We make low-priced moulded toys and sell them through supermarkets and online. We want a remote control humanoid toy robot, for children of six and up, to play with indoors.

1. Volume is 100,000 a year. It is a cheap product, and cost decides between solutions that both work. The range starts with two trim colours on the same white body.
2. Standing, it fits a display tray 240 mm high, 200 mm wide and 100 mm deep. It weighs at most 350 g.
3. On smooth floors and tables it goes forward, back and round at 0.1 to 0.2 m/s, and its legs visibly step as it goes. It stands on a level floor whatever its arms do.
4. The child poses head and arms by hand and they stay put. The head turns at least 40 degrees each way. A raised hand holds 10 g.
5. It obeys our present infrared handset (38 kHz), follows a hand held in front of it, reacts to a touch on the head, plays Bluetooth music and records a voice. It has nine keys on the front and lit eyes and mouth.
6. It runs on 3.7 V, rechargeable, for 2.5 hours of mixed play: driving a fifth of the time, sound half of it. It charges within three hours from a micro-USB B lead whose grip measures 10.6 x 8.5 mm, and does not drive while plugged in.
7. A child's 70 N, as a pull on head, hand or foot or a lean on a foot, breaks nothing and frees no small part. The cell can be reached only with a tool and is shielded from anything sharp.
8. We have moulding halls, a toolroom, printing and hand assembly. Our suppliers cover sheet metal, die casting, wire and turned parts, cold heading, rubber, textiles, packaging, motors and electronics.

## Design

**Legs that step without walking**

The hard request is number 3: travel, steer and visibly step, at a low price. True walking usually takes a hip and an ankle drive in each leg, so four geared position drives and a controller that balances. One motor in the body with cranks to both legs is cheaper, but it can't steer. I put driven wheels in the soles, one plain motor per foot, and let the legs swing freely. Run fast and slow in turn, the feet push the legs fore and aft. Run together they glide, and run against each other they turn the robot.

A leg on one hip and one knee pivot would fold. So each leg is a parallelogram: the thigh, 34 mm between pivots, and a hidden link of the same length 9.5 mm in front of it. The sole stays flat while the leg swings 10° each way, which moves the foot 34 x sin 10° = 5.9 mm forward or back. A rocker in the pelvis joins the thighs, so one goes back as the other comes forward.

The child's 70 N sizes this linkage. On a toe it acts 48.4 mm ahead of the knee, so the link carries 70 x 48.4 / 9.45 = 360 N and the thigh about 290 N the other way. The link's body is 3.6 x 3.2 mm, but its eye is weaker: about 8.9 mm² beside the hole, so 40 MPa. That calls for glass-filled nylon, which bears about 100 MPa when damp; the peak at the hole and the weld line there still have to be worked out. The 3 mm pin that holds the link stands 8.5 mm out of its support: 360 x 8.5 / 2.65 = 1,150 MPa. A dowel hardened to 60 HRC bears over 1,500 MPa, so it takes that and the 5 % more of a swung leg, and it is a stock item.

Both thighs turn on one 5 mm shaft. A sideways 70 N at the ankle, 58 mm below, bends it at 4,050 / 12.3 = 330 MPa, so it is headed from bolt steel, hardened to yield above 640 MPa and zinc plated. E-clips keep the thighs on. Shaft and pin are moulded into one glass-filled nylon block, which fixes their spacing, and tongues on the block sit in grooves of both torso shells.

**A gearbox inside a shoe**

A 130-size motor is the cheap choice: 25 mm long, with a 9.5 mm shaft and a 2.3 mm tail boss. Across the foot that makes 36.8 mm, which is all that the boot has inside at its widest, with nothing left for the gearbox's walls. So it lies along the foot, its tail 20° down toward the toe, and the drive must turn a corner. A worm on a 58-tooth wheel would give the ratio in one step, but at module 0.5 that wheel has a radius of 14.5 mm on an axle 9 mm above the floor. A crown gear and three spur stages fit: 3 x 3 x 2.67 x 2.4 = 57.6. At 9,000 rpm the 18 mm tyres run at 156 rpm, or 0.15 m/s.

Each motor gives 0.5 mN m x 57.6 x 0.65 = 19 mN m, or 2.1 N at the tyre. At the full 350 g a foot's tyres carry about 1.2 N and slip at about 1 N, so the motor has enough. The worst case for the gears is a child who leans on a foot and scrubs it. Tyres that carry 0.7 x 70 N at a friction of 0.8 put 0.35 N m on the axle and 59 N on the last gear's teeth. Over 4.9 mm of face at module 0.5 I estimate 70 MPa or more at the wheel's thin roots, above what damp nylon bears, unless the motor turns and gives way first. I make that stage as wide as the box allows and list it for test. Width alone won't save it: before release the gear needs a slipping clutch on its axle, an extra part or two per foot. It must hold the 28 mN m that the motor gives at its driver's limit and slip well below 350, inside a gear whose roots lie about 5 mm from the axle's middle. How it grips, and how long it keeps that grip, has to be worked out and tried; the model doesn't have it yet.

A free roller under each toe, 46.7 mm ahead of the axle, keeps the robot from pitching forward. With the weight over the body's middle the tyres would carry 36.2 / 46.7 = 78 %. The motors in the toes bring that nearer 70 %, which still lets the tyres drag the rollers round in a turn.

**A chest full of boards**

Splitting the torso left and right would cut through the key field and the speaker grille. Split front and rear, each shell takes its own side: keys, infrared windows and key board in the chest; speaker, main board, switch and charging socket in the back. The socket lies in a recess of 11.6 x 9.5 mm, which lets the lead's grip in.

Mixed play draws 0.05 A for controller and lamps, 0.4 A of motor for a fifth of the time and 0.06 A of sound for half of it: 0.16 A. A 400 mAh pouch gives exactly 2.5 hours. It fits the waist between the boards, so clipped leads and screw heads lie close to it, and it gets a hard sleeve of its own. The main board's lower screws stand just above the sleeve. Lower down, their heads would reach 0.2 to 0.4 mm into its 1.2 mm wall, and would lie 1 mm short of the swollen cell. Peak draw is 0.8 A for motors, 0.3 A for sound and 0.3 A for the rest. The 1.4 A passes a 2 A plug, but not the slide switch, which is rated at 0.1 A: it must work through a transistor, which the circuit doesn't have yet.

Two 28 AWG wires run along the hip block and down inside each thigh, close to the pivots, to the motor. A notched rib in the boot keeps the knee's flexing from the solder joints. Four wires go up through the 9 mm bore of the neck, and a stop at 45° each way keeps them from winding up. None enters the arms.

**What holds a pose**

Neck, shoulder lift, elbow and wrist are braked by O-rings of 1.5 mm cord in gaps of 1.2 mm. They cost little and forgive moulding tolerances. The shoulder swing carries most. A level arm with 10 g in the hand asks at most 0.098 N x 75 mm plus about 7 mN m for the arm itself, so 14 mN m. There I use clicks: a twelve-notch acetal wheel against an acetal leaf 10 mm wide and 1.1 mm thick. I estimate 34 mN m, and 21 at the poor end of the tolerances. Neither counts creep in the leaf, which rests bent by 0.5 mm; what grip that leaves has to be worked out.

**Shells, trim and screws**

At 100,000 a year every plastic piece earns a steel mould. The body is white ABS with walls of about 1.5 mm. Each limb parts on its seam, so nearly all tools just open and close; the shoulder connector needs a slide. Screws enter wells from the back or the inner side, and small pins keep the seams flush where screws are far. The second colour sits on separate plates, ears and discs with pegs. Painting would add masking to every robot, while separate trim needs only other pellets in the same moulds. Gears are nylon and acetal on steel pins in greased nylon boxes. The wheel axles are headed from wire and knurled.

**Order of assembly**

In the legs, the gearboxes come first. Each goes into an outer boot half, followed by link pin, outer thigh, link, inner thigh and inner boot, all in sight. Both legs then slide onto shaft and pin and are clipped. The arms and head are closed separately. Legs, arms and head are laid in the rear torso shell, the leads plugged in and the chest screwed on. For service, six screws open the torso and give access to the cell and the two boards there.

**Check against the brief**

- *Cost:* not costed; parts, moulds and handwork have to be priced before release. Two trim colours from the same moulds: met.
- *Tray:* met, at 210 of 240 mm high, about 175 of 200 wide with the arms slightly out, and 80 of 100 deep.
- *Mass:* met on my estimate of 250 g against 350, to be weighed.
- *Travel:* 0.15 m/s when gliding, met by calculation. Feet that stopped in turn would average half of that, 0.07 m/s, which is too slow, so the controller has to keep the waiting foot rolling at half speed: (0.15 + 0.075) / 2 = 0.11 m/s. That is only a tenth above the least you ask, and the motors slow as the cell empties, so it is to be timed on a low cell. At 3.3 V the sum gives 0.11 x 3.3 / 3.7 = 0.098, a miss, so the waiting foot must then roll faster. Steering and stepping are to be tested, since the tyres must drag the rollers round and only the load moves the legs. Clearance is only 1.2 mm, so carpet stops it.
- *Standing:* to be tested. Arms swung back bring the weight closer to the axle, 10.5 mm behind the middle. If it passed the axle, the heel, 1.4 mm off the floor, would catch it.
- *Posing:* the head turns 45° each way, met. The 10 g is to be tested at every O-ring, and at the shoulder's clicks once the leaf has crept. The elbow bends only about 28° before the shells meet, the price of closed forearms.
- *Handset, hand, touch, sound, keys, lights:* hardware provided, but for the Bluetooth radio and the voice's memory, which the circuit doesn't name yet: the controller must be chosen with both. Ranges to be tested.
- *Running time:* to be tested. The sum gives exactly 2.5 hours on a new cell, with nothing in hand. An aged one misses it, so lamps and controller must draw less, or cell and sleeve must grow. Dancing without a pause, at 0.6 A because the motors keep restarting, drains it in 40 minutes.
- *Charging:* about two hours at 0.25 A, of three allowed, met. The controller stops the motors while a lead is in.
- *70 N:* by the sum, missed at the last gear stage; the rest is to be tested, and so is that stage once it has its clutch, which must drive the robot yet slip before the teeth suffer. The neck sees 1.0 MPa in tension and the wrist flange 2.3 MPa in bearing. The weak spots are the last gear stage, the glued trim, fingers and thumb, and the ABS hip bores, whose edges see about 40 MPa under a sideways pull, close to what ABS bears. The bores need a harder bush or a longer seat, and glued parts that come off at 70 N need a catch.
- *Cell:* behind screws, met; shielded, met, as the sleeve's wall is whole toward both boards.

design.py (build123d, millimetres) builds the pieces and their assembly, and ends with product, the parts list, where each made piece names the folder of its shop programs. Its other words: bodies: what moves as one, the first standing still; joins: how the copies of a body hold; joints: a tree, each at 0 in the pose drawn; stops: copies that meet at the end of a range; loops: pins that close a linkage; couples: gears, screws, belts and cables; followers: pushed along until they touch; rolls: how it runs on the floor; cables: drawn only; order: each copy with the way it comes from, and how far; show: about six seconds of the product at work; along: threaded on before the wire is fixed; bends: pressed aside as the other moves; limbs: a latch, tab or flap that bends as part of its piece; yearly: how many are made in a year; spec: the ratings, loads, sizes and flows of such a product; drives: what moves each axis; tools: tool points with their payload. Part 1 of 3:

FILE: design.py
"""ROBOT-00, a remote-control humanoid toy that shuffles and glides on wheels in its soles.

Head, torso and upper arms are front and rear shells, drawn with X across, Y up and Z toward the front.
Forearms, thighs, boots and gearboxes are outer and inner shells, drawn with X to the rear, Y up and Z outward.
Each shell parts from its mate, and from its mould, at Z = 0.
The infrared handset is a product of its own and is left out; the robot carries its receiver.
"""

import math
from functools import cache

from build123d import *


WALL = 1.5
SKIN_DRAFT = 1.8
RIB, RIB_DRAFT = 1.1, 0.6
TALL = 30  # past the deepest shell
GLUE_GAP = 0.04
RING_CORD, RING_GAP = 1.5, 1.2  # O-rings, squeezed by a fifth, brake the joints that are posed by hand
NECK_RING, LIFT_RING, PEG_RING = 13, 6.5, 4.5  # their bores

# Tapping screw 2.2 x 6.5; its boss nests in the floor of the mate's well
SCREW_D, SCREW_L, PILOT_D, CLEAR_D = 2.2, 6.5, 1.75, 2.4
BOSS_D, WELL_D, TUBE_D, NEST, SEAT = 4.4, 4.7, 6.8, 0.8, 2.3
RIM_PIN_D, RIM_PIN_L, RIM_BOSS_D = 1.6, 2, 3.6  # pins that keep a seam flush far from its screws
LEAD_IN = 0.4

# Axes
HEAD_Z, SHOULDER_Z, LIFT_X = 179.7, 139.5, 49.5
ELBOW, ARM_SLANT = (15.8, -24.8), 18  # from the lift axis
WRIST = -36  # from the elbow
LEG_X, HIP, KNEE = 23.4, (5, 83), (4, 49)
LINK_OFFSET, STRIDE, ROCKER_Z, ROCKER_ARM = (-9.5, -1.5), 10, 76, 17  # the leg is a parallelogram; the body stands between its two bars, and loads both
HEAD_TURN, ARM_SWING, ELBOW_BEND = 3, 15, 5

# Head, from its centre
HEAD_R, MASK, BEZEL = 26.2, 0.35, 0.7
CREST_Y = 10
CREST = ((0, 20.6, 30), (8, 19, 5), (14, 11.4))  # x, radius
VISOR = ((18, -7.9, 3), (18, 9.6, 4), (0, 13.9, 60))
VISOR_BEZEL = ((19.8, -9.6, 4.5), (19.8, 10.7, 5.5), (0, 15.4, 62))
FACE = ((0, -23.3, 20), (18.6, -12.6, 10), (23.4, -5, 4), (23.4, 6, 4), (19.6, 12.6, 10), (13, 18.2, 2), (10, 16.1, 2))
MOUTHS = ((-13.3, 8.5, 2.5, 40), (-16.9, 5.1, 1.9, 45))  # height, half length, width, radius
EAR = ((0, 17.6, 13), (9.2, 11.6, 1), (7, 7.8, 0.6), (8.8, 3.5, 6), (8.8, -4.5, 6), (6.8, -8.6, 0.6), (8.2, -13, 1), (4.6, -15.8, 1), (3, -9.6, 1))
EAR_RIBS = ((9.3, 90, 56), (11.4, 90, 56), (13.5, 90, 34), *((r, 270 + side * 25, 10) for r in (11.2, 13.3) for side in (-1, 1)))  # radius, bearing, arc
EAR_PEG_D, LENS_BACK, VISOR_BACK = 5, HEAD_R - WALL - 1.4, HEAD_R - WALL - 0.4
NECK_D, NECK_BASE = 17.2, 151
NECK_JOURNAL_D, NECK_BORE, NECK_FLANGE_D, NECK_FOOT, NECK_LUG, NECK_LUG_W, NECK_SWING = 13, 9, 15.6, 144.3, 11.5, 6, 45
HEAD_SCREWS, LIP_T, LIP_H = tuple((x, y) for x in (-14.5, 14.5) for y in (-14, 14)), 0.7, 1
EYES = ((-7.5, 1.5), (7.5, 1.5), (0, -13))
EYE_SCREWS, EYE_BOARD_Z = ((-7.5, 17), (7.5, 17)), 8.8

# Torso. Rows: height, half width, depth, fullness, rise of the shoulders
CHEST = (
    (73.2, 3, 2.5, 2.3, 0), (73.9, 5.6, 6.3, 2.3, 0), (76.5, 9.8, 10.3, 2.3, 0), (80.5, 14.8, 12.6, 2.3, 0), (86, 20.2, 13.8, 2.3, 0),
    (92, 23.7, 14.3, 2.3, 0), (98, 24.2, 15.5, 2.2, 0), (104, 24.3, 17.3, 2.1, 0), (111.5, 25.9, 19.5, 2.1, 0), (118, 30.7, 20.6, 2.2, 0),
    (124.5, 37.4, 21.1, 2.4, 0), (131, 41.5, 21, 2.5, 0), (137.5, 42.6, 19.9, 2.6, 0.4), (142.5, 42.5, 17.4, 2.7, 1.8), (146, 41.8, 14.1, 2.8, 3.1),
    (148.5, 40.3, 10.9, 2.9, 3.5), (149.9, 37.3, 8, 3, 3.6), (150.5, 27, 5.8, 3, 3.6), (150.8, 14, 4.2, 2.8, 3.6), (150.9, 4, 2.5, 2.5, 3.6),
)
BACK_DEPTH = 0.93  # of the chest's
TORSO_FRONT = tuple((z, -w, w, h, n, rise) for z, w, h, n, rise in CHEST)
TORSO_REAR = tuple((z, -w, w, h * BACK_DEPTH, n, rise) for z, w, h, n, rise in CHEST)
BELT, BELT_SLOPE = 102.6, 25  # its upper edge at the seam, and its fall toward the front
BELT_PAD = ((-6, 90.2), (9, 91, 3), (9, 98.8, 3), (-6, 105.6))  # depth, height
BELT_FLARE = ((88, 26.2, 16.8), (94, 27, 17.4), (98, 26.4, 17.8), (102, 25.4, 18.6), (107, 25.2, 19))  # the pads' face: height, half width, depth
CODPIECE = ((71.3, 6.2, 3), (72, 7.2, 7), (75.6, 9, 12), (79.5, 10.8, 14.6), (85, 10.1, 15.9), (90.5, 10.2, 16.4), (93.2, 10.5, 16.2), (94.3, 9.9, 13.5))
CODPIECE_DIP = (92.6, 30)  # its upper edge: height in the middle, radius
KEEL = ((-3, 69.9), (8, 70.3, 6), (15.6, 77.6, 9), (17, 86, 30), (17.2, 98), (-3, 98))  # depth, height
KEEL_FLAT, KEEL_FLANK = 3.4, (3.6, 2)  # half its ridge; width and fall of each flank
LEG_NOTCH = ((15.2, 68), (36, 68), (36, 100.7), (15.2, 84.2, 1))
BELT_BOSS, BELT_BOSS_TILT = (15.8, 92.4, 11.9), 22
KEY_PAD = ((2.2, 116.4, 3), (13, 116.2, 20), (25, 120.5, 14), (31, 131.5, 8), (28.3, 139.3, 5), (2.2, 139.6, 3))
KEYS = (  # outline, switch, height of the top there, its tilt about X and Y
    (((4.9, 129.7), (15, 129.8), (15, 136.8), (4.9, 136.6)), (9.9, 133.2), 22.3, (-5, 3)),
    (((17.4, 130.1), (27.4, 130.4), (27, 136.9, 3.2), (17.4, 136.9)), (22.3, 133.5), 20.8, (-5, 13)),
    (((4.7, 119.2), (14.1, 119.4), (14.1, 127.4), (4.7, 127.2)), (9.4, 123.3), 22.3, (2, 4)),
    (((16.5, 119.2, 1.2), (23.6, 122.4, 6), (26.3, 127.8, 1.2), (16.5, 127.6, 1.2)), (20.2, 124.3), 20.7, (7, 15)),
)
KEY_R, KEY_PLAY = 1.9, 0.3
POWER_KEY, POWER_KEY_SIZE = (0, 101.6), (3.5, 2.8)
SENSORS, SENSOR_D = ((-9.8, 111, 13), (0, 111, 14), (9.8, 111, 13)), 7  # x, height, seat

# Inside the torso
TORSO_SCREWS = tuple((s * x, z) for x, z in ((24, 146), (23.6, 115), (21.5, 96.5)) for s in (-1, 1))
TORSO_PINS = ((-33.6, 124), (0, 72.2), (33.6, 124))
KEY_SCREWS = tuple((s * x, z) for x, z in ((26, 140.4), (17.4, 113.4)) for s in (-1, 1))
MAIN_SCREWS = tuple((s * x, z) for x, z in ((16.3, 138.4), (12.3, 113.5)) for s in (-1, 1))
BOARD_T, KEY_BOARD_Z, MAIN_BOARD_Z = 1.2, 7.7, 9.1
KEY_FRAME_Z, KEY_FRAME_T, KEY_PEG_D, KEY_ROOT, KEY_TRAVEL = 12, 1.3, 1.6, 140.3, 0.2
KEY_PEGS, POWER_PEG = ((2.4, 142), (7.4, 142)), (0, 91.5)
CELL, CELL_ROOM, CELL_PAD = (32, 20, 8), (33, 21.4, 9.2), (14, 7, 2)  # 802030 pouch cell with its protection; 33 x 20.5 x 8.3 at most, and it swells by 0.8
SLEEVE_WALL, SLEEVE_FOOT, SLEEVE_Z, CELL_RIB_X, CELL_LEAD_X = 1.2, 88.4, -0.5, 15.3, 11
SPEAKER_D, SPEAKER_AT, SPEAKER_SEAT = 28, (0, 127.5), 14.3
SWITCH_AT, USB_AT, MICROPHONE_AT, CHARGE_LAMP_AT = (0, 100), (0, 107.5), (-8.8, 100.2), (8.8, 100.2)
SWITCH_BODY = (8.6, 4.4, 4.6)
USB_GRIP, USB_FLOOR = (11.6, 9.5), 16.5  # room for the 10.6 x 8.5 grip of a micro-USB B plug, which stops 1.3 short of its socket
SHOULDER_RIB_X, SHOULDER_FACE_X, SHOULDER_LEDGE_X, SHOULDER_D, SHOULDER_JOURNAL_D, SPINDLE_D = 33.2, 39.6, 41.6, 10.5, 9, 6
DETENT_X, DETENT_TEETH, DETENT_R, DETENT_DEPTH, DETENT_FLANK = (35, 38), 12, 6.8, 0.6, 9
LEAF_SCREW, LEAF_PEG, LEAF_PEG_D, LEAF_T, LEAF_W, LEAF_ROOT, LEAF_PRELOAD = (22.7, 131), (22.7, 138), 2.4, 1.1, 10, 2, 0.5
HIP_D, HIP_L, HIP_KNURL_L, HIP_PIN_L, LINK_PIN_D, ROCKER_PIN_D, HIP_PLAY = 5, 55, 10, 50, 3, 2.6, 0.12
CLIP_GROOVE, CLIP_D, CLIP_T, CLIP_PLAY, CLIP_X = 4, 9, 0.7, 0.05, 22.6  # E-clip DIN 6799 4
BLOCK_HALF, HIP_SLEEVE_D, PIN_SLEEVE_D, BLOCK_WEB = 15.1, 7.8, 6, (80, 82.4)
TONGUE, TONGUE_Y, TONGUE_HALF = (-13.3, 12.3), (80.6, 83.8), 8  # front and rear, underside and top
ROCKER_HUB = (5.2, 3.4)

# Arm. Rows: height, from, to, depth, fullness
BALL_R, BALL_FLAT, BALL_ROOM, LIFT_RING_Z = 7.4, 5.3, 5.4, 3.7
DRUM_R, DRUM_HALF, ELBOW_PEG_D, CAP_PEG_D, CAP_SEAT = 6, 7.4, 4.6, 2.6, 10.9
UPPER_ARM = (
    (-25.7, 13.4, 19.2, 2.6, 2.3), (-24.5, 11, 21, 4.2, 2.3), (-20, 7.8, 21.2, 5.2, 2.3), (-16, 4.6, 21, 6.3, 2.2), (-12.3, 2.4, 20.4, 7.8, 2.2),
    (-10.3, 0.6, 19.8, 8.5, (2.4, 2.2)), (-9.4, -2.4, 19.4, 8.8, (3, 2.2)), (-7.6, -4.2, 18.5, 9.2, (3.6, 2.2)), (-3, -4.5, 16.1, 9.9, (4.5, 2.2)), (2, -4.5, 13.7, 10.1, (4.5, 2.2)),
    (8, -4.5, 10.9, 9, (4.2, 2.2)), (12.3, -4.4, 7.8, 6.9, (3.5, 2.2)), (14.6, -3.6, 4.8, 4.6, (2.8, 2.2)), (15.6, -1.2, 1.8, 2.2, 2.3),
)
ARM_SCREW, ARM_PIN = (9.4, -5.5), (12.8, -16)
FOREARM = (
    (WRIST, -8.8, 8.8, 8.5, 3), (-35.5, -10.4, 10.4, 9.9, 3), (-33.6, -11.5, 11.5, 10.8, 3), (-28, -12.3, 12.3, 11.4, 3), (-22.6, -12.9, 12.9, 11.8, 3),
    (-11, -13.4, 13.2, 11.8, 2.9), (0, -13.4, 12.8, 11, 2.8), (11, -13, 12.2, 9.8, 2.8), (20, -12.4, 11.6, 8.9, 2.8), (25, -8, 7.5, 5, 2.8),
)
FOREARM_WALL, FOREARM_PAD, CUFF_Y = 1.3, 0.6, -22.6
GUARDS, GUARD_H = (((6.2, -21.2), (4.4, -6.5)), ((5.2, -33.2), (6, -24.2))), 1.3  # on the outer side, above and below the cuff's line
MOUTH = ((-20, 4.4), (20, 20.6), (20, 30), (-20, 30))
FOREARM_SCREWS, FOREARM_PINS = ((7.6, -7), (7, -26.5)), ((-10.9, -3), (-9.9, -26.5))
WRIST_D, WRIST_FLANGE_D, WRIST_T, WRIST_PROUD = 15.4, 16.8, 3.2, 0.3
FINGER = ((0, 5.2, 2.4), (-2.6, 5.8, 2.6), (-5.6, 6.2, 2.9), (-9, 4.9, 3), (-12.2, 2.5, 2.9), (-15, -0.1, 1.9))  # along, out, half thickness
FINGERS, FINGER_W = ((-4.8, 0.92), (-1.6, 1), (1.6, 1), (4.8, 0.92)), 4.2  # place, length
THUMB = ((0, -2.6), (-4.4, -4.6, 2), (-8.4, -2.3, 1.5), (-11.9, -2.6, 2), (-12.4, -6.6, 2.4), (-5.4, -10.9, 3), (0, -8.2))
THUMB_W, FINGER_TENON, THUMB_TENON = 5.6, (8, 2.4, 4.6), (4, 2.4, -5)  # length, width, place

# Leg. Rows: height, front, rear, outer depth, inner depth
THIGH = (
    (42.4, 1.5, 9, 9.2, 9.2), (43.1, -0.8, 11.6, 10.7, 10.7), (45.5, -4.5, 14.4, 11.7, 11.8), (49, -7.3, 15.3, 12, 12.1), (57, -9.2, 15.6, 11.9, 12.2),
    (63, -9.7, 15.4, 11.4, 12.3), (71, -10.3, 14.8, 10.2, 12), (78, -10.4, 14, 8.6, 11), (83.5, -9.6, 12.9, 6.9, 9.4), (86.8, -7.8, 11.4, 5.5, 7.3),
    (88.6, -4.6, 9, 4.2, 5.2), (89.5, 0.5, 5.5, 2.3, 2.6),
)
THIGH_OUTER = tuple((*row[:4], 3.3) for row in THIGH)
THIGH_INNER = tuple((*row[:3], row[4], 3.3) for row in THIGH)
THIGH_LINE, THIGH_FLAT = 63, 7.9
THIGH_PANEL = ((-7.6, 65.4, 1.5), (5.8, 65.4, 1.5), (5.2, 76.8, 1.5), (-0.6, 76.8, 4), (-7, 73.4, 2))
THIGH_BAR = ((-5.2, 70.3), (4.6, 70.3), (4.6, 72.1), (-5.2, 72.1))
ACCENT, ACCENT_PEG = ((-5.5, 78.2, 0.6), (6.6, 82.5, 1.5), (4.4, 88, 3), (-3.4, 87.8, 3.5)), (-1.2, 82.6)
ACCENT_SEAT = -0.45
THIGH_SCREWS, THIGH_PINS = ((2, 67.2), (8, 57)), ((11.7, 73), (12, 48.5))
LINK_PIN_L, LINK_W, LINK_T, LINK_Z, LINK_EYE_D, LINK_GUIDES, LINK_BOSS_Z = 28, 3.6, 3.2, 0.2, 6, (55.6, 74), 10
KNEE_D, ROCKER_BALL_D, ROCKER_SECTION = 7.25, 3.4, (2.4, 3)
WIRE_BAY, WIRE_GRIP = (-0.6, 82.4), (-1.2, 37)  # where the motor's lead enters the thigh, and where the boot holds it
SHIN = (
    (5, -14, 28.5, 17.6, 5), (5.6, -16, 30.1, 19, 5), (7.6, -18, 31, 19.8, 5), (12, -20, 31, 19.9, 5), (19, -21.6, 29.7, 19.1, 5),
    (26, -21.8, 27.3, 17.9, 5), (30, -20.3, 25.9, 17.3, 5), (34, -17.7, 24.6, 16.9, 5), (38, -15.9, 23.6, 16.7, 5), (45, -14.9, 21.9, 16.3, 5),
    (51, -14.2, 21, 15.7, 4.8), (55.3, -13.5, 20.5, 14, 4.6), (57.2, -12.6, 19.7, 12.4, 4.4), (57.8, -10.2, 17.5, 10.3, 4.2),
)
BROW = ((-21.6, 32.4), (-4, 2), (-30, 2), (-30, 32.4))  # the shin ends here, over the toe
FOOT = (  # toward the toe, sole, top, depth, fullness below and above
    (-29.3, 4, 11, 12, (4, 3)), (-28.7, 2.4, 12.6, 14, (4.4, 3)), (-26.3, 1.4, 14, 16, (4.8, 3)), (-19, 1.4, 16, 17.4, (4.8, 3)), (-2, 1.4, 21, 17.8, (4.8, 3.2)),
    (13, 1.4, 26.2, 17.9, (4.8, 3.3)), (21, 1.4, 26.7, 18, (4.8, 3.3)), (28, 1.4, 26.4, 17.8, (5.4, 3.2)), (34.5, 1.3, 24.8, 16.7, (6.5, 3.1)), (39.6, 1.3, 21.9, 14.9, (6.5, 3.2)),
    (42.5, 1.9, 18.8, 13, (5.6, 3.4)), (43.9, 4.2, 15.4, 10.9, (4, 3.5)), (44.4, 6.8, 12, 7.5, 3),
)
CHEEK_R, CHEEK_Z, TOE_BAND = 9.2, (12.5, 16.6), 0.6
TOE_STEPS = ((TOE_BAND, 10.3), (TOE_BAND / 2, 14.2))  # lift, half width
ANKLE, ANKLE_TILT, DISC_PEG_D = (0.5, 25.2, 18.2), 9, 4
BOOT_SCREWS, BOOT_PINS = (KNEE, (-28, 22.8), (19.6, 34.6)), ((-41.4, 12), (27.7, 5.8), (19.2, 45))
PLATES = {  # place on the seam, tilt, outline, crown across and along, half the peg spacing
    "shin": ((-15, 44.4), 7, ((12.9, -6.8, 1.3), (12.9, 5.9, 3.5), (0, 7.4, 80)), (75, 0), 3.5),
    "instep": ((-42.5, 18.6), 32, ((9.3, -5.4, 0.8), (8.6, 5.6, 0.8)), (90, 19), 2.6),
    "toe": ((-44.4, 6), -9, ((9.2, -3.5, 0.8), (9.2, 3.5, 0.8)), (70, 16), 0),
    "forearm": ((-13.9, -13), 0, ((6.2, -8, 1.2), (9.2, 5.8, 2.4), (0, 9.4, 16)), (18, 0), 4),
}
PLATE_T, PLATE_PEG_D = 1.7, 2.4

# Foot drive, 57.6 : 1
MODULE, SHIFT, BACKLASH = 0.5, 0.45, 0.1
STAGES = ((8, 24), (9, 27), (9, 24), (10, 24))
MOTOR, MOTOR_NOSE, MOTOR_TAIL = (25, 15, 20), (6.15, 1.6), (10, 2.3)  # 130 motor: length, across the flats, diameter; its two bosses
SHAFT_D, SHAFT_L, PINION_L = 2, 9.5, 4
MOTOR_FACE, MOTOR_TILT = -12.8, 20  # along its axis from the crown gear's pin; its tail lies low in the toe
CROWN_AT, SECOND_ANGLE, AXLE_AT, ROLLER_AT = (8.6, 22.7), -10, (10.5, 9), (-36.2, 3)  # the tyres carry seven tenths of the weight, and so can drag the rollers round
CROWN_R, CROWN_TIP, CROWN_ROOT, CROWN_BACK = (5.8, 6.9), 1.85, 2.8, 4
GEAR_Z = {"crown": (-CROWN_BACK, 0.1), "second": (-1.6, -0.1, 2.5), "third": (0.2, 2.4, 7.6), "output": (2.7, 7.6)}
GEAR_PIN_D, GEAR_PIN_L, ROLLER_PIN_L, AXLE_D, AXLE_L, PLAY, PRESS = 1.5, 18, 10, 2, 28.2, 0.2, 0.02
WHEEL_D, RIM_D, RIM_BEAD, WHEEL_W, WHEEL_Z, ROLLER_W = 18, 14, (0.3, 1.3), 3.8, 10.3, 6
BOX_WALL, BOX_FLOOR, BOX_HALF, BOX_BACK, BOX_PEG_D = 1.2, 2.4, 7.8, 25.1, 4
BOX_SCREWS = ((-1.8, 7), (12.1, 33.4))


def polar(centre, reach, angle):
    return centre[0] + reach * math.cos(math.radians(angle)), centre[1] + reach * math.sin(math.radians(angle))


def bearing(a, b):
    return math.degrees(math.atan2(b[1] - a[1], b[0] - a[0]))


def meeting(a, reach_a, b, reach_b):
    """The point at those distances from a and b, to the left of the way from a to b."""
    span = math.dist(a, b)
    return polar(a, reach_a, bearing(a, b) + math.degrees(math.acos((reach_a**2 + span**2 - reach_b**2) / (2 * reach_a * span))))


CENTRES = [MODULE * sum(stage) / 2 for stage in STAGES]
SECOND_AT = polar(CROWN_AT, CENTRES[1], SECOND_ANGLE)
THIRD_AT = meeting(SECOND_AT, CENTRES[2], AXLE_AT, CENTRES[3])
MOTOR_BACK, MOTOR_BAY_Y, MOTOR_BAY_Z = MOTOR_FACE - MOTOR[0], MOTOR[1] / 2 + 0.2, MOTOR[2] / 2 + 0.15
BOX_PEGS = (polar(CROWN_AT, MOTOR_FACE - MOTOR[0] / 2, MOTOR_TILT), SECOND_AT)
SLEEVE_H = CELL_ROOM[1] + SLEEVE_WALL
NECK_STOP_X = polar((0, 0), NECK_LUG, NECK_SWING)[1] + polar((0, 0), NECK_LUG_W / 2, NECK_SWING)[0]
LINK_TOP, LINK_FOOT = ((x + LINK_OFFSET[0], y + LINK_OFFSET[1]) for x, y in (HIP, KNEE))
CUT = Mode.SUBTRACT


# ---------------------------------------------------------------- features


def slope(angle):
    return math.tan(math.radians(angle))


def both(corners):
    """A symmetric outline from its half at +X."""
    return (*corners, *((-c[0], *c[1:]) for c in corners[::-1] if c[0]))


def flipped(corners, side):
    return tuple((side * c[0], *c[1:]) for c in corners)


def span(x0, y0, x1, y1):
    return (x0, y0), (x1, y0), (x1, y1), (x0, y1)


def around(at, width, height):
    return span(at[0] - width / 2, at[1] - height / 2, at[0] + width / 2, at[1] + height / 2)


def outline(corners, radius=0, grow=0, z=0):
    """A closed outline through corners (x, y) or (x, y, radius), moved outward by grow."""
    if sum(a[0] * b[1] - a[1] * b[0] for a, b in zip(corners, (*corners[1:], corners[0]))) < 0:
        corners = corners[::-1]
    points, bends, edges = [Vector(c[0], c[1], z) for c in corners], [], []
    for k, (corner, p) in enumerate(zip(corners, points)):
        a, b = (p - points[k - 1]).normalized(), (points[(k + 1) % len(points)] - p).normalized()
        turn, out = math.atan2(a.cross(b).Z, a.dot(b)) / 2, Vector(a.Y + b.Y, -a.X - b.X).normalized()
        r, way = corner[2] if len(corner) > 2 else radius, math.copysign(1, turn)
        r, p = r and max(r + grow * way, 0.1), p + out * (grow / math.cos(turn))
        bends.append((p - a * (r * math.tan(abs(turn))), p - out * (way * r * (1 / math.cos(turn) - 1)), p + b * (r * math.tan(abs(turn)))))
    for (start, middle, end), following in zip(bends, bends[1:] + bends[:1]):
        if (end - start).length > 1e-6:
            edges.append(Edge.make_three_point_arc(start, middle, end))
        edges.append(Edge.make_line(end, following[0]))
    return Wire(edges)


def prism(corners, z0, z1, radius=0, draft=0, grow=0):
    """The outline extruded from z0 to z1; a positive draft narrows it on the way."""
    start = outline(corners, radius, grow, z0)
    if not draft:
        return Solid.extrude(Face(start), (0, 0, z1 - z0))
    return Solid.make_loft([start, outline(corners, radius, grow - slope(draft) * abs(z1 - z0), z1)], ruled=True)


def sideways(corners, near, far, radius=0):
    """An outline in (Z, Y), extruded toward -X."""
    return Rot(0, -90, 0) * prism(corners, near, far, radius)


def rib(corners, z0=0):
    return prism(corners, z0, TALL, draft=-RIB_DRAFT)


def turned(profile, axis="Z", arc=360):
    """A profile of (radius, along) revolved about X, Y or Z; half a turn about X or Y lies above Z = 0."""
    body = Solid.revolve(Face(outline(profile)), arc, Axis((0, 0, 0), (0, -1, 0)))
    return {"X": Rot(0, 0, -90), "Y": Rot(0, 0, 0), "Z": Rot(90, 0, 0)}[axis] * body


def rod(d, start, end, axis="Z", arc=360):
    return turned(span(0, start, d / 2, end), axis, arc)


def post(at, d, z0, z1=TALL, draft=0):
    """A round of diameter d at z0; a positive draft narrows it toward z1."""
    return Pos(*at[:2]) * turned(((0, z0), (d / 2, z0), (d / 2 - slope(draft) * abs(z1 - z0), z1), (0, z1)))


def pin_hole(at, d, z0, z1=TALL):
    """A cored hole of diameter d at its mouth, z0."""
    return post(at, d, z0, z1, RIB_DRAFT)


def dome(r):
    return Solid.make_sphere(r, Plane.YZ, angle3=180)


def ball(r):
    return lambda x, y: math.sqrt(max(r**2 - x**2 - y**2, 0))


def blended(rows, step=4):
    """More rows, on curves that pass through the given ones and never overshoot them."""
    gaps = [math.hypot(b[0] - a[0], max(abs(v - u) for u, v in zip(a[1:4], b[1:4]))) for a, b in zip(rows, rows[1:])]
    rates = [[(v - u) / gap for u, v in zip(a, b)] for a, b, gap in zip(rows, rows[1:], gaps)]
    slopes = [rates[0], *([2 * p * q / (p + q) if p * q > 0 else 0 for p, q in zip(a, b)] for a, b in zip(rates, rates[1:])), rates[-1]]
    for a, b, p, q, gap in zip(rows, rows[1:], slopes, slopes[1:], gaps):
        count = math.ceil(gap / step) + 1
        for t in (k / count for k in range(count)):
            yield [(1 + 2 * t) * (1 - t) ** 2 * u + t * (1 - t) ** 2 * gap * r + t * t * (3 - 2 * t) * v + t * t * (t - 1) * gap * s for u, v, r, s in zip(a, b, p, q)]
    yield rows[-1]


@cache
def sections(rows, count=24):
    """Points and normals on the arches of a half body. Fullness 2 is an ellipse, 5 nearly square."""
    middle, reach, lean = (rows[0][0] + rows[-1][0]) / 2, (rows[-1][0] - rows[0][0]) / 2, slope(SKIN_DRAFT)
    arches = []
    for y, x0, x1, depth, n0, n1, rise in blended([(*r[:4], *(r[4] if isinstance(r[4], tuple) else (r[4], r[4])), sum(r[5:])) for r in rows]):
        arches.append([])
        for k in range(count + 1):
            c, s = math.cos(k * math.pi / count), math.sin(k * math.pi / count) * (0 < k < count)
            n = n1 if c > 0 else n0
            r = (abs(c) ** n + s**n) ** (-1 / n)
            z = depth * r * s
            x = (x0 + x1) / 2 + ((x1 - x0) / 2 - lean * z) * r * c
            shoulder = math.sin(min(max(abs(x) - 5, 0) / 40, 1) * math.pi / 2) ** 2
            arches[-1].append(Vector(x, y - (y - middle) / reach * lean * z + rise * shoulder, z))

    def tangent(line, k):
        return sum(((b - a).normalized() for a, b in zip(line[max(k - 1, 0) :], line[max(k, 1) : k + 2])), Vector())

    def normal(i, k):
        end = (i == len(arches) - 1) - (i == 0)
        n = Vector(0, end, 0) if end else tangent([arch[k] for arch in arches], i).cross(tangent(arches[i], k))
        return Vector(n.X, n.Y, n.Z * (0 < k < count)).normalized()

    return [[(p, normal(i, k)) for k, p in enumerate(arch)] for i, arch in enumerate(arches)]


@cache
def half(rows, grow=0):
    """The half body above Z = 0, lofted along Y through its rows, its skin moved outward by grow."""
    skin = Face.make_surface_from_array_of_points([[p + n * grow for p, n in arch] for arch in sections(rows)], tol=0.02, min_deg=3, max_deg=3)
    rims, ends = ([e for e in skin.edges() if ((e @ 0.5).Z < 1e-4) == low] for low in (True, False))
    chords = [Edge.make_line(e @ 0, e @ 1) for e in ends]
    return Solid(Shell([skin, *(Face(Wire([e, chord])) for e, chord in zip(ends, chords)), Face(Wire(rims + chords))]))


def foot(grow=0):
    return Rot(0, 0, 90) * half(FOOT, grow)


def within(body, *stencils):
    """What lies of the body inside each stencil."""
    return [piece for stencil in stencils for piece in body.intersect(stencil).solids()]


def bevelled(corners, below, above, radius=0, bevel=0.6):
    """A stencil along Z whose wall slopes in between two surfaces, each a function of x and y."""
    def ring(grow, height):
        flat = outline(corners, radius, grow).edges()
        return Wire([Edge.make_spline([Vector(p.X, p.Y, height(p.X, p.Y)) for p in (e @ 0, e @ 0.33, e @ 0.67, e @ 1)]) for e in flat])

    levels = ((bevel, lambda x, y: -1), (bevel, lambda x, y: below(x, y) - 0.3), (-bevel, lambda x, y: above(x, y) + 0.3), (-bevel, lambda x, y: TALL))
    return Solid.make_loft([ring(*level) for level in levels], ruled=True)


def panel(rows, corners, lift, base=0, radius=0, front=False):
    """A raised field with a sloping edge, on the face of a half body or on its front seam."""
    turn = (lambda v: (v.Z, v.Y, -v.X)) if front else tuple

    def surface(grow):
        cloud = [(turn(p + n * grow), turn(n)) for arch in sections(rows) for p, n in arch if turn(n)[2] > 0.2]

        def height(x, y):
            x = abs(x) if front else x
            near = sorted(cloud, key=lambda c: math.hypot(c[0][0] - x, c[0][1] - y))[:4]
            return sum(p[2] - (n[0] * (x - p[0]) + n[1] * (y - p[1])) / n[2] / 2 for p, n in near) / 4

        return height

    stencil = bevelled(corners, surface(base), surface(lift), radius)
    return within(half(rows, lift), Rot(0, -90, 0) * stencil if front else stencil)[0]


def groove(rows, y):
    """A V-shaped line round a half body."""
    arch, wires = min(sections(rows), key=lambda arch: abs(arch[0][0].Y - y)), []
    for step, grow in ((-0.9, 0.45), (0, -0.45), (0.9, 0.45)):
        curve = Edge.make_spline([Vector(p.X + n.X * grow, y + step, p.Z + n.Z * grow) for p, n in arch])
        wires.append(Wire([curve, Edge.make_line(curve @ 1, curve @ 0)]))
    return prism(span(-TALL, y - 0.9, TALL, y + 0.9), 0, TALL).cut(Solid.make_loft(wires, ruled=True))


def bosses(points, z0=0):
    """Screw bosses, cored down to the wall."""
    return [post(p, BOSS_D, z0, draft=-RIB_DRAFT).cut(pin_hole(p, PILOT_D, z0)) for p in points]


def spigots(points):
    return [post(p, BOSS_D, 0, -NEST).cut(post(p, PILOT_D, 0, -NEST)) for p in points]


def tubes(points):
    return [post(p, TUBE_D, 0, draft=-RIB_DRAFT) for p in points]


def wells(points):
    """The way of a screw: a well for its head, a hole, and a nest for the boss."""
    nest, hole, well = BOSS_D / 2 + 0.1, CLEAR_D / 2, WELL_D / 2
    profile = ((0, 0), (nest, 0), (nest, NEST), (hole, NEST), (hole, SEAT), (well, SEAT), (well + slope(RIB_DRAFT) * TALL, TALL), (0, TALL))
    return [Pos(*p) * turned(profile) for p in points]


def led_hole(at, d, z0, z1=TALL):
    """A straight hole with a lead-in at its mouth, z0."""
    return Pos(*at) * turned(((0, z0), (d / 2 + LEAD_IN, z0), (d / 2, z0 + math.copysign(LEAD_IN, z1 - z0)), (d / 2, z1), (0, z1)))


def rim_bosses(points):
    return [post(p, RIM_BOSS_D, 0, draft=-1) for p in points]


def rim_pins(points):
    r = RIM_PIN_D / 2
    return [Pos(*p) * turned(((0, 0), (r, 0), (r, 0.3 - RIM_PIN_L), (r - 0.3, -RIM_PIN_L), (0, -RIM_PIN_L))) for p in points]


def rim_holes(points):
    return [led_hole(p, RIM_PIN_D + 0.15, 0, RIM_PIN_L + 0.5) for p in points]


def ring_lead(y, bore, reach):
    """Chamfers round the bore and along the seam of a rib, which lead an O-ring in under its face at y."""
    cone = turned(((0, y - 0.1), (bore + LEAD_IN, y - 0.1), (bore - 0.1, y + LEAD_IN), (0, y + LEAD_IN)), "Y", 180)
    return [cone, sideways(((0, y - 0.1), (2, y - 0.1), (0, y + LEAD_IN + 0.05)), -reach, reach)]


def crown(across, along, z):
    """All below a face that is crowned across, and along unless that radius is 0, with its top at z."""
    small, large = sorted((across, along or math.inf))
    reach = min(0.95 * small, 20)
    drop = small - math.sqrt(small**2 - reach**2)
    arc = Edge.make_three_point_arc((-reach, 0, z - drop), (0, 0, z), (reach, 0, z - drop))
    section = Face(Wire([arc, *Wire.make_polygon([(reach, 0, z - drop), (reach, 0, -18), (-reach, 0, -18), (-reach, 0, z - drop)], close=False).edges()]))
    if not along:
        return Solid.extrude(Pos(0, -16) * section, (0, 32, 0))
    axis, sweep = Axis((0, 0, z - large), (1, 0, 0)), math.degrees(16 / large)
    return Rot(0, 0, 90 * (along < across)) * Solid.revolve(section.rotate(axis, -sweep), 2 * sweep, axis)


def plate_frame(name):
    place, tilt = PLATES[name][:2]
    return Pos(*place) * Rot(0, 0, -tilt) * Rot(0, -90, 0)


def plate_pegs(name):
    return [(0, y) for y in sorted({-PLATES[name][4], PLATES[name][4]})]


def plate_holes(*names):
    """Half of each peg hole, in the seam."""
    return [plate_frame(name) * Pos(*p) * Rot(0, 0, -90) * rod(PLATE_PEG_D + 0.1, -3.2, 3, arc=180).rotate(Axis.Z, 180) for name in names for p in plate_pegs(name)]


# ---------------------------------------------------------------- head


def mouth_slots(z0, grow=0):
    slots = []
    for y, reach, width, radius in MOUTHS:
        arc = Edge.make_three_point_arc((-reach, y + reach**2 / 2 / radius, z0), (0, y, z0), (reach, y + reach**2 / 2 / radius, z0))
        slots.append(Solid.extrude(Face(Wire([arc]).offset_2d(width / 2 + grow)), (0, 0, TALL)))
    return slots


def visor_stencil(grow=0):
    return prism(both(VISOR), 10, TALL, draft=0.8, grow=grow + 0.15)


def crest_section(grow=0):
    profile = both(((CREST[-1][0], 0), *CREST[::-1]))
    return Face(outline([(x, r if r else grow, *bend) for x, r, *bend in profile], grow=grow))


def crest(grow=0):
    return Pos(0, CREST_Y) * Solid.revolve(crest_section(grow), 180, Axis.X)


def head_lip(height, play=0):
    """A step in the seam from neck to ear and over the crown, which keeps it flush and the lamps' light in"""
    with BuildPart() as lip:
        with BuildSketch():
            for grow, mode in ((LIP_T - WALL + play, Mode.ADD), (0.05 - WALL - 5 * play, CUT)):
                Circle(HEAD_R + grow, mode=mode)
                add(Pos(0, CREST_Y) * crest_section(grow), mode=mode)
            Rectangle(3 * HEAD_R, EAR_PEG_D + 2 - 6 * play, mode=CUT)
            Rectangle(NECK_D + 2 - 6 * play, 2 * HEAD_R, align=(Align.CENTER, Align.MAX), mode=CUT)
        extrude(amount=height)
    return lip.solids()


def head_rib(x, width, height, arc, base=None, y=0):
    """A pair of ribs that run over the head from the seam toward the brow."""
    r0, r1 = base or [math.sqrt(HEAD_R**2 - v**2) for v in (x - width / 2, x + width / 2)]
    corners = ((x - width / 2 - 0.4, r0 - 1), (x + width / 2 + 0.2, r1 - 1), (x + width / 2, r1 + height, 0.5), (x - width / 2, r0 + height, 0.5))
    return [Pos(0, y) * Solid.revolve(Face(outline(flipped(corners, side))), arc, Axis.X) for side in (-1, 1)]


def neck_bore():
    base, foot_, r = NECK_BASE - HEAD_Z, NECK_FOOT - HEAD_Z, NECK_BORE / 2
    return turned(((0, foot_ - 4), (r, foot_ - 4), (r, base + 1), (r + 2.5, base + 2.4), (r + 2.5, -20), (0, -20)), "Y", 180)


def ear_holes():
    return [rod(EAR_PEG_D + 0.1, side * (HEAD_R - 3), side * (HEAD_R + 2), "X", 180) for side in (-1, 1)]


@cache
def head_shell():
    base, foot_, journal, flange = NECK_BASE - HEAD_Z, NECK_FOOT - HEAD_Z, NECK_JOURNAL_D / 2, NECK_FLANGE_D / 2
    neck = ((0, foot_ - 1.9), (NECK_BORE / 2 - 0.5, foot_ - 1.9), (flange, foot_ - 1.6), (flange, foot_), (journal, foot_ + 0.1), (journal, base - 0.1), (NECK_D / 2, base), (NECK_D / 2, -23), (0, -23))
    with BuildPart() as shell:
        add(dome(HEAD_R))
        add([crest(), turned(neck, "Y", 180)])
        add(head_rib(7.4, 1.8, 0.5, 44, (19.3, 18.4), CREST_Y))
        add(head_rib(13.2, 2.6, 0.6, 24) + head_rib(18, 1.2, 0.5, 33))
    return shell.part


def head_room():
    with BuildPart() as room:
        add([dome(HEAD_R - WALL), crest(-WALL), neck_bore()])
    return room.part


@cache
def make_head_front():
    with BuildPart() as shell:
        add(head_shell())
        add(within(dome(HEAD_R + MASK), bevelled(both(FACE), ball(HEAD_R), ball(HEAD_R + MASK))))
        add(within(dome(HEAD_R + BEZEL), bevelled(both(VISOR_BEZEL), ball(HEAD_R + MASK), ball(HEAD_R + BEZEL), bevel=0.5)))
        add([Solid.make_sphere(4, Plane(Vector(side * 13.2, 20.2, 10.2).normalized() * (HEAD_R - 3.1))) for side in (-1, 1)])
        with BuildPart(mode=CUT):
            add(head_room())
            add(bosses(HEAD_SCREWS) + bosses(EYE_SCREWS, EYE_BOARD_Z), mode=CUT)
        add([visor_stencil(), *mouth_slots(14), *ear_holes()], mode=CUT)
        add([*spigots(HEAD_SCREWS), *head_lip(-LIP_H)])
    return shell.part


@cache
def make_head_rear():
    """The back of the head, with the lug that limits its turn"""
    lug = around((0, NECK_FOOT - HEAD_Z - 0.65), NECK_LUG_W, 1.2)
    with BuildPart() as shell:
        add(head_shell())
        add(prism(lug, NECK_JOURNAL_D / 2 - 1, NECK_LUG, draft=RIB_DRAFT))
        with BuildPart(mode=CUT):
            add(head_room())
            add(tubes(HEAD_SCREWS), mode=CUT)
        add([*wells(HEAD_SCREWS), *ear_holes(), *head_lip(LIP_H + 0.15, 0.06)], mode=CUT)
    return shell.part.mirror(Plane.XY)


@cache
def make_visor():
    """A smoked shell, glued in from behind by a lip above and below."""
    lips = visor_stencil(0.9).cut(visor_stencil(-1.5), *(prism(flipped(span(11, -TALL, TALL, TALL), side), 0, TALL) for side in (-1, 1)))
    with BuildPart() as lens:
        add(within(dome(HEAD_R + MASK).cut(dome(VISOR_BACK)), visor_stencil(-0.1)))
        add(within(dome(HEAD_R - WALL - GLUE_GAP).cut(dome(LENS_BACK)), *lips.solids()))
    return lens.part


@cache
def make_mouth_lens():
    with BuildPart() as lens:
        add(within(dome(HEAD_R - 0.2), *mouth_slots(5, -0.1)))
        add(within(dome(HEAD_R - WALL - GLUE_GAP), prism(both(((7.5, -18.8), (10.8, -13.6), (10.8, -10.2))), 5, TALL, 1)))
        add(dome(LENS_BACK), mode=CUT)
    return lens.part


@cache
def make_ear():
    back, top = HEAD_R + MASK + GLUE_GAP, HEAD_R + 1.5
    boss = ((0, 24), (7.9, 24), (7.6, 27.7, 0.5), (6.2, 28.1), (5.9, 28.8, 0.4), (4.6, 29), (4.2, 29.8, 0.4), (3, 29.9), (2.7, 29.5), (2, 29.5), (1.6, 30.3, 0.5), (0, 30.3))
    with BuildPart() as ear:
        add(within(dome(top), prism(both(EAR), 10, TALL)))
        add(turned(boss))
        for r, middle, arc in EAR_RIBS:
            rim = [(r + k, ball(top)(r + k, 0) + lift) for k, lift in ((-1.1, -0.4), (1.1, -0.4), (0.4, 0.5), (-0.4, 0.5))]
            add(Rot(0, 0, middle + arc / 2) * turned(rim, arc=arc))
        add(dome(back), mode=CUT)
        add(post((0, 0), EAR_PEG_D, HEAD_R - 2, top))
        add(post((0, 0), EAR_PEG_D - 2.4, HEAD_R - 2, top, draft=1), mode=CUT)
    return ear.part


# ---------------------------------------------------------------- torso


def leg_notches(grow=0):
    return [prism(flipped(LEG_NOTCH, side), 0, TALL, draft=-2, grow=grow) for side in (-1, 1)]


def torso_mouths():
    """Seats in the seam for neck and shoulders."""
    neck = rod(NECK_JOURNAL_D + 0.2, NECK_FOOT, NECK_BASE + 3, "Y", 180)
    journal, spot = SHOULDER_JOURNAL_D / 2 + 0.1, SHOULDER_D / 2 + 0.15
    seat = ((0, SHOULDER_FACE_X - 1), (journal, SHOULDER_FACE_X - 1), (journal, SHOULDER_LEDGE_X), (spot, SHOULDER_LEDGE_X), (spot, 46), (0, 46))
    mouths = [neck]
    for side in (-1, 1):
        mouths += [
            Pos(0, SHOULDER_Z) * turned([(r, side * x) for r, x in seat], "X", 180),
            Pos(0, SHOULDER_Z) * rod(SPINDLE_D + 0.2, side * (SHOULDER_RIB_X - 1), side * (SHOULDER_RIB_X + 2), "X", 180),
        ]
    return mouths


def hip_seat(rear):
    """A groove in the thick of the pelvis takes the hip block's tongue. Its sleeves, and the rocker behind, pass through the flanks"""
    (low, high), depth = TONGUE_Y, abs(TONGUE[rear]) + 0.05
    (x, y), r = (HIP, HIP_SLEEVE_D / 2 + 0.15) if rear else (LINK_TOP, PIN_SLEEVE_D / 2 + 0.2)
    far, floor, rocker = abs(x) + r, ROCKER_Z - ROCKER_HUB[1] / 2 - 0.15, HIP[0] + 2.1
    under = ((-1, floor - 0.1), (rocker, floor, 1.4), (rocker + 0.1, y - r + 0.2), (far, y - r + 1.6, 2)) if rear else ((-1, y - r - 0.1), (far, y - r, 3))
    seat = [
        sideways((*under, (far, y + r, 3), (-1, y + r + 0.1)), -BLOCK_HALF - 0.15, BLOCK_HALF + 0.15),
        prism(span(-TONGUE_HALF, low, TONGUE_HALF, high), depth, 0, 0.2, -1, 0.03),
    ]
    shaft = sideways(((-1, y - 3), (x + 2.8, y - 2.8, 2.6), (x + 2.8, y + 2.8, 2.6), (-1, y + 3)), -20, 20)
    hub = prism(around((0, ROCKER_Z), ROCKER_HUB[0] + 0.6, ROCKER_HUB[1] + 0.2), x + ROCKER_HUB[0] / 2 + 0.3, 0, 0.2, -RIB_DRAFT)
    return seat + [shaft, hub] * rear


def below_belt(grow=0):
    return sideways(((-1, 60), (-1, BELT + slope(BELT_SLOPE) + grow), (TALL, BELT - TALL * slope(BELT_SLOPE) + grow), (TALL, 60)), -40, 40)


def arched(rows, depth, fullness=8, grow=0):
    return half(tuple((z, -w, w, h * depth, fullness) for z, w, h in rows), grow)


def pelvis_plates(depth):
    """The codpiece and its keel, under one hollow upper edge."""
    (width, fall), (y, r) = KEEL_FLANK, CODPIECE_DIP
    profile = [(z * depth, *rest) for z, *rest in KEEL]
    ribs = ((-KEEL_FLAT - width, -fall), (-KEEL_FLAT, 0), (KEEL_FLAT, 0), (KEEL_FLAT + width, -fall))
    keel = Rot(0, -90, 0) * Solid.make_loft([outline(profile, 0, grow, x) for x, grow in ribs], ruled=True)
    dip = post((0, y + r + 1.6), 2 * r, 0, draft=-6)
    return [plate_.cut(dip) for plate_ in (arched(CODPIECE, depth), *within(keel, prism(span(-10, 60, 10, 100), 0, TALL)))]


def torso_shell(rows, depth):
    pads = [Rot(0, 90 * side, 0) * prism(flipped(BELT_PAD, -side), 19, 28, draft=17) for side in (-1, 1)]
    with BuildPart() as shell:
        add(half(rows))
        add(within(half(rows, 1), below_belt()) + within(arched(BELT_FLARE, depth, 2.3), *pads))
        add(pelvis_plates(depth))
        add(leg_notches(), mode=CUT)
    return shell.part


def torso_room(rows, depth, cell_rib, sleeve_z, posts):
    """The room in either shell, less the ribs that both have. The cell's sleeve stands on a shelf, between notched ribs"""
    sleeve = prism(around((0, SLEEVE_FOOT + SLEEVE_H / 2), 2 * CELL[0], SLEEVE_H + 0.4), 0, sleeve_z + CELL_ROOM[2] / 2 + SLEEVE_WALL + 0.2, draft=1)
    ring_top = NECK_FOOT + 0.1 + RING_GAP
    ring_rib = rib(both(((NECK_STOP_X + RIB, ring_top), (NECK_STOP_X + RIB, 156), (NECK_STOP_X, 156), (NECK_STOP_X, ring_top + RIB))))
    ribs = [ring_rib.cut(*ring_lead(ring_top, NECK_JOURNAL_D / 2 + 0.1, NECK_FLANGE_D / 2 + 0.8)), *rim_bosses(TORSO_PINS)]
    for side in (-1, 1):
        ribs += [
            rib(flipped(span(SHOULDER_RIB_X + RIB - WALL, SHOULDER_Z - 6.4, SHOULDER_RIB_X + RIB, 156), side)),
            *(rib(flipped(around((SHOULDER_RIB_X + 5.5, SHOULDER_Z + y), 10, WALL), side), z0) for y, z0 in ((-5.5, LEAF_W / 2 + 0.6), (DETENT_R + 1.1, 0))),
            rib(flipped(span(SHOULDER_FACE_X, 132.6, 45, 147), side)),
            rib(flipped(span(11.5, SLEEVE_FOOT - RIB - 0.05, 20, SLEEVE_FOOT - 0.05), side)),
            rib(flipped(span(CELL_RIB_X, cell_rib[0], CELL_RIB_X + RIB, cell_rib[1]), side)).cut(sleeve),
        ]
    with BuildPart() as room:
        add(half(rows, -WALL))
        add(within(half(rows, 0.8 - WALL), below_belt(-WALL - 0.5)))
        add(within(arched(CODPIECE, depth, grow=-WALL), prism(span(-5, ROCKER_Z - ROCKER_HUB[1] / 2, 5, TONGUE_Y[0] - WALL), 0, TALL, 1, 1)))
        add(leg_notches(WALL) + ribs + posts, mode=CUT)
    return room.part


def belt_frame():
    return Rot(0, BELT_BOSS_TILT, 0)


def power_outline(z0, z1, grow=0, draft=0):
    rims = [Wire([Edge.make_ellipse(*(r + g for r in POWER_KEY_SIZE), Plane((*POWER_KEY, z)))]) for z, g in ((z0, grow), (z1, grow - slope(draft) * (z1 - z0)))]
    return Solid.make_loft(rims, ruled=True)


def torso_windows():
    windows = [power_outline(KEY_FRAME_Z, TALL, KEY_PLAY), *(pin_hole(s, SENSOR_D + 0.25, s[2] - 1) for s in SENSORS)]
    return windows + [prism(flipped(key[0], side), KEY_FRAME_Z + 2, TALL, KEY_R, grow=KEY_PLAY) for key in KEYS for side in (-1, 1)]

@cache
def make_torso_front():
    pegs = [*flipped(KEY_PEGS, -1), *KEY_PEGS, POWER_PEG]
    posts = [
        *bosses(TORSO_SCREWS), *bosses(KEY_SCREWS, KEY_BOARD_Z),
        *(rib(flipped(span(x + 1.6, z - 0.5, x + 9, z + 0.5), side), 1) for x, z in TORSO_SCREWS[3::2] for side in (-1, 1)),
        *(post(p, 3.2, KEY_FRAME_Z + KEY_FRAME_T, draft=-1) for p in pegs),
        *(post(s, 9.2, s[2] + 1, draft=-RIB_DRAFT) for s in SENSORS),
    ]
    key_pad = panel(TORSO_FRONT, KEY_PAD, 0.6)
    bar = Pos(2.3, 82.8, 16.05) * Rot(12.5, 0, 0) * prism(around((0, 0), 2.3, 9), -0.6, 0.7, 1.1, 30)
    rivet = Pos(7, 83.8, 15.2) * Rot(10, 8, 0) * turned(((0, -1), (2.2, -1), (1.2, 0.9), (0.7, 0.9), (0.4, 0.6), (0, 0.6)))
    belt_seat = Pos(*BELT_BOSS) * post((0, 0), 9, -5, 6).cut(belt_frame() * post((0, 0), 20, -12, 0)).fuse(post((0, 0), CAP_PEG_D + 0.1, -5, 3))
    with BuildPart() as shell:
        add(torso_shell(TORSO_FRONT, 1))
        add([shape for feature in (key_pad, bar, rivet) for shape in (feature, feature.mirror(Plane.YZ))])
        add(torso_room(TORSO_FRONT, 1, (95.5, 104.5), SLEEVE_Z, posts), mode=CUT)
        add(spigots(TORSO_SCREWS) + rim_pins(TORSO_PINS) + [post(p, KEY_PEG_D, KEY_FRAME_Z - 0.8, KEY_FRAME_Z + KEY_FRAME_T) for p in pegs])
        add([*torso_mouths(), *hip_seat(False), *torso_windows(), belt_seat, belt_seat.mirror(Plane.YZ)], mode=CUT)
    return shell.part


def back_windows():
    grille = [SPEAKER_AT, *(polar(SPEAKER_AT, 4.6 * ring, 60 * k / ring) for ring in (1, 2) for k in range(6 * ring))]
    usb = prism(around(USB_AT, 8.4, 3.6), 10, TALL, 1)  # for a micro-USB B plug
    switch = prism(around(SWITCH_AT, *SWITCH_BODY[:2]), 10, TALL, 0.1, grow=0.25)
    return [*(post(p, 1.8, SPEAKER_SEAT) for p in grille), post(MICROPHONE_AT, 1.6, 10), post(CHARGE_LAMP_AT, 3.3, 10), switch, usb, usb_recess()]


def usb_recess(grow=0):
    return prism(around(USB_AT, *USB_GRIP), USB_FLOOR - grow, TALL, 1.5, -1, grow)


@cache
def make_torso_rear():
    """The back, with speaker grille, switch, charging socket and lamp, and screw wells"""
    r, stop_x = SPEAKER_D / 2, NECK_STOP_X
    leaf_screws, leaf_pegs = ([(side * p[0], p[1]) for side in (-1, 1)] for p in (LEAF_SCREW, LEAF_PEG))
    posts = [
        *tubes(TORSO_SCREWS), *bosses(MAIN_SCREWS, MAIN_BOARD_Z), *bosses(leaf_screws, LEAF_ROOT / 2),
        *(post(p, LEAF_PEG_D + 1, LEAF_ROOT / 2, draft=-RIB_DRAFT) for p in leaf_pegs),
        *(rib(flipped(stop, side)) for stop in (span(stop_x, 142.4, stop_x + RIB, NECK_FOOT + 2), span(stop_x + RIB / 2, NECK_FOOT - 1.2, stop_x + 6, NECK_FOOT - 0.1)) for side in (-1, 1)),
        usb_recess(1),
        Pos(*SPEAKER_AT) * turned(((r + 0.15, SPEAKER_SEAT - 1.4), (r + 1.2, SPEAKER_SEAT - 1.4), (r + 1.6, TALL), (r - 1.4, TALL), (r - 1, SPEAKER_SEAT), (r + 0.1, SPEAKER_SEAT))),
    ]
    with BuildPart() as shell:
        add(torso_shell(TORSO_REAR, BACK_DEPTH))
        add(torso_room(TORSO_REAR, BACK_DEPTH, (SLEEVE_FOOT - RIB / 2, SLEEVE_FOOT + SLEEVE_H + 1.8), -SLEEVE_Z, posts), mode=CUT)
        add([post(p, LEAF_PEG_D, -LEAF_ROOT / 2, LEAF_ROOT / 2) for p in leaf_pegs])
        add([*torso_mouths(), *hip_seat(True), *wells(TORSO_SCREWS), *rim_holes(TORSO_PINS), *back_windows()], mode=CUT)
    return shell.part.mirror(Plane.XY)


@cache
def make_key_cluster_left():
    """Four keys, each on a spring arm of its own."""
    z0, z1 = KEY_FRAME_Z, KEY_FRAME_Z + KEY_FRAME_T
    arms = (
        span(0.1, KEY_ROOT, 9.2, KEY_ROOT + 3.4),
        span(4.8, 138, 6.2, KEY_ROOT), span(4.8, 138, 13, 139.3), span(11.6, 136, 13, 139.3),
        span(9, KEY_ROOT, 22, KEY_ROOT + 1.5), span(20.5, 136, 22, KEY_ROOT),
        span(2.45, 122.6, 3.75, KEY_ROOT), span(2.45, 122.6, 5.5, 124.1),
        span(0.1, 116.5, 1.45, KEY_ROOT), span(0.1, 116.5, 19.2, 118.1), span(17.7, 116.5, 19.2, 121.4),
    )
    with BuildPart() as cluster:
        with BuildSketch(Plane.XY.offset(z0)):
            add([Face(outline(arm)) for arm in arms])
            with Locations(*KEY_PEGS):
                Circle(KEY_PEG_D / 2 + GLUE_GAP, mode=CUT)
        extrude(amount=z1 - z0)
        for corners, switch, top, tilt in KEYS:
            face = Pos(*switch, top) * Rot(*tilt, 0)
            key = within(prism(corners, z0, TALL, KEY_R, draft=RIB_DRAFT), face * post((0, 0), 40, -20, 0))[0]
            key = key.fillet(0.6, key.faces().sort_by(Axis.Z)[-1].edges())
            core = within(prism(corners, z0, TALL, KEY_R, draft=RIB_DRAFT, grow=-1.2), face * post((0, 0), 40, -20, -1.4))[0]
            add(key.cut(core.cut(rib(around(switch, RIB, 12), z0))))
    return cluster.part


@cache
def make_key_cluster_right():
    return make_key_cluster_left().mirror(Plane.YZ)


@cache
def make_power_key():
    with BuildPart() as key:
        with BuildSketch(Plane.XY.offset(KEY_FRAME_Z)):
            with Locations(POWER_PEG):
                Circle(1.9)
                Circle(KEY_PEG_D / 2 + GLUE_GAP, mode=CUT)
        extrude(amount=KEY_FRAME_T)
        add(prism(span(-0.8, POWER_PEG[1] + 1.2, 0.8, POWER_KEY[1]), KEY_FRAME_Z, KEY_FRAME_Z + 1))
        cap = within(power_outline(KEY_FRAME_Z, 20, draft=1), Pos(*POWER_KEY, 17.3) * Rot(15, 0, 0) * post((0, 0), 20, -10, 0))[0]
        add(cap.fillet(0.6, cap.faces().sort_by(Axis.Z)[-1].edges()))
        add([post((side * 1.5, POWER_KEY[1]), 1.8, KEY_FRAME_Z, 15.6, draft=1) for side in (-1, 1)], mode=CUT)
    return key.part


@cache
def make_sensor_window():
    r = SENSOR_D / 2
    with BuildPart() as window:
        add(turned(((0, 4.1), (r - 1.2, 4.1), (r - 1.1, 0), (r + 0.9, 0), (r + 0.9, 1), (r, 1), (r - 0.05, 5.3, 0.5), (0, 5.3))))
    return window.part


@cache
def make_sensor_baffle():
    """Three tubes that keep the emitters' light from the receiver, and hold the windows in; a pocket clears the receiver's solder"""
    with BuildPart() as baffle:
        add(prism(around(SENSORS[1], 20, 7), KEY_BOARD_Z, KEY_BOARD_Z + 1.9))
        add([post(s, 9.2, KEY_BOARD_Z, s[2] - 0.1, draft=1) for s in SENSORS])
        add([post(s, 7.2, KEY_BOARD_Z, s[2], draft=1) for s in SENSORS], mode=CUT)
        add(prism(around(SENSORS[1], 9, 4.8), KEY_BOARD_Z, KEY_BOARD_Z + 0.9, 0.5), mode=CUT)
    return baffle.part


def sleeve_room(grow=0):
    return prism(around((0, 0), CELL_ROOM[0], CELL_ROOM[2]), CELL_ROOM[1] + grow, 0, 1, -RIB_DRAFT, grow)


@cache
def make_cell_sleeve():
    """A hard case between the pouch and both boards; the cell's plug passes through its roof"""
    with BuildPart() as sleeve:
        add(sleeve_room(SLEEVE_WALL))
        add([sleeve_room(), prism(around((CELL_LEAD_X, 0), 8.4, 5), 0, SLEEVE_H, 0.5)], mode=CUT)
    return sleeve.part


def button(r, height):
    """A round ornament with a raised ring and a centre pip."""
    h = height
    return turned(((0, 0), (r, 0), (0.9 * r, 0.62 * h, 0.6), (0.66 * r, 0.8 * h), (0.6 * r, h), (0.44 * r, h), (0.38 * r, h - 0.5), (0.26 * r, h - 0.5), (0.18 * r, h - 0.1), (0, h - 0.1)))


@cache
def make_belt_boss():
    with BuildPart() as boss:
        add(belt_frame() * button(4.3, 2.4))
        add(post((0, 0), CAP_PEG_D, -3.4, 0.8))
    return boss.part


# ---------------------------------------------------------------- arms


@cache
def make_shoulder_connector():
    """A ball with a seat for the lift's ring, on a spindle with twelve notches"""
    x0, x1 = (x - LIFT_X for x in DETENT_X)
    collar, ledge, journal = SHOULDER_FACE_X - LIFT_X - 0.2, SHOULDER_LEDGE_X - LIFT_X + 0.1, SHOULDER_JOURNAL_D / 2
    profile = ((0, x0 - 2.2), (SPINDLE_D / 2 - 0.3, x0 - 2.2), (SPINDLE_D / 2, x0 - 1.9), (SPINDLE_D / 2, x0 - 0.5), (4.2, x0 - 0.5), (4.2, x0 + 1), (6, x0 + 1), (6, collar), (journal, collar + 0.05), (journal, ledge), (SHOULDER_D / 2, ledge + 0.05), (SHOULDER_D / 2, -3), (0, -3))
    notch = ((DETENT_R + 0.05, -DETENT_FLANK), (DETENT_R - DETENT_DEPTH - 0.15, 0), (DETENT_R + 0.05, DETENT_FLANK))
    teeth = [(*polar((0, 0), r, 360 * (k + 0.5) / DETENT_TEETH + a), 0.4) for k in range(DETENT_TEETH) for r, a in notch]
    with BuildPart() as connector:
        Sphere(BALL_R)
        Box(20, 20, 2 * BALL_FLAT, mode=Mode.INTERSECT)
        add([turned(profile, "X"), Rot(0, 90, 0) * prism(teeth, x0, x1)])
        add([post((0, 0), TUBE_D + 0.3, 0, way * BALL_R, draft=-RIB_DRAFT) for way in (-1, 1)], mode=CUT)
        add(post((0, 0), TUBE_D + 0.05 + 2 * RING_GAP, RING_CORD / 2 - LIFT_RING_Z, -BALL_R, draft=-RIB_DRAFT), mode=CUT)
        add(turned(((0, x0 - 3), (1.9, x0 - 3), (1.7, -5.8), (0, -5.8)), "X"), mode=CUT)
    return connector.part
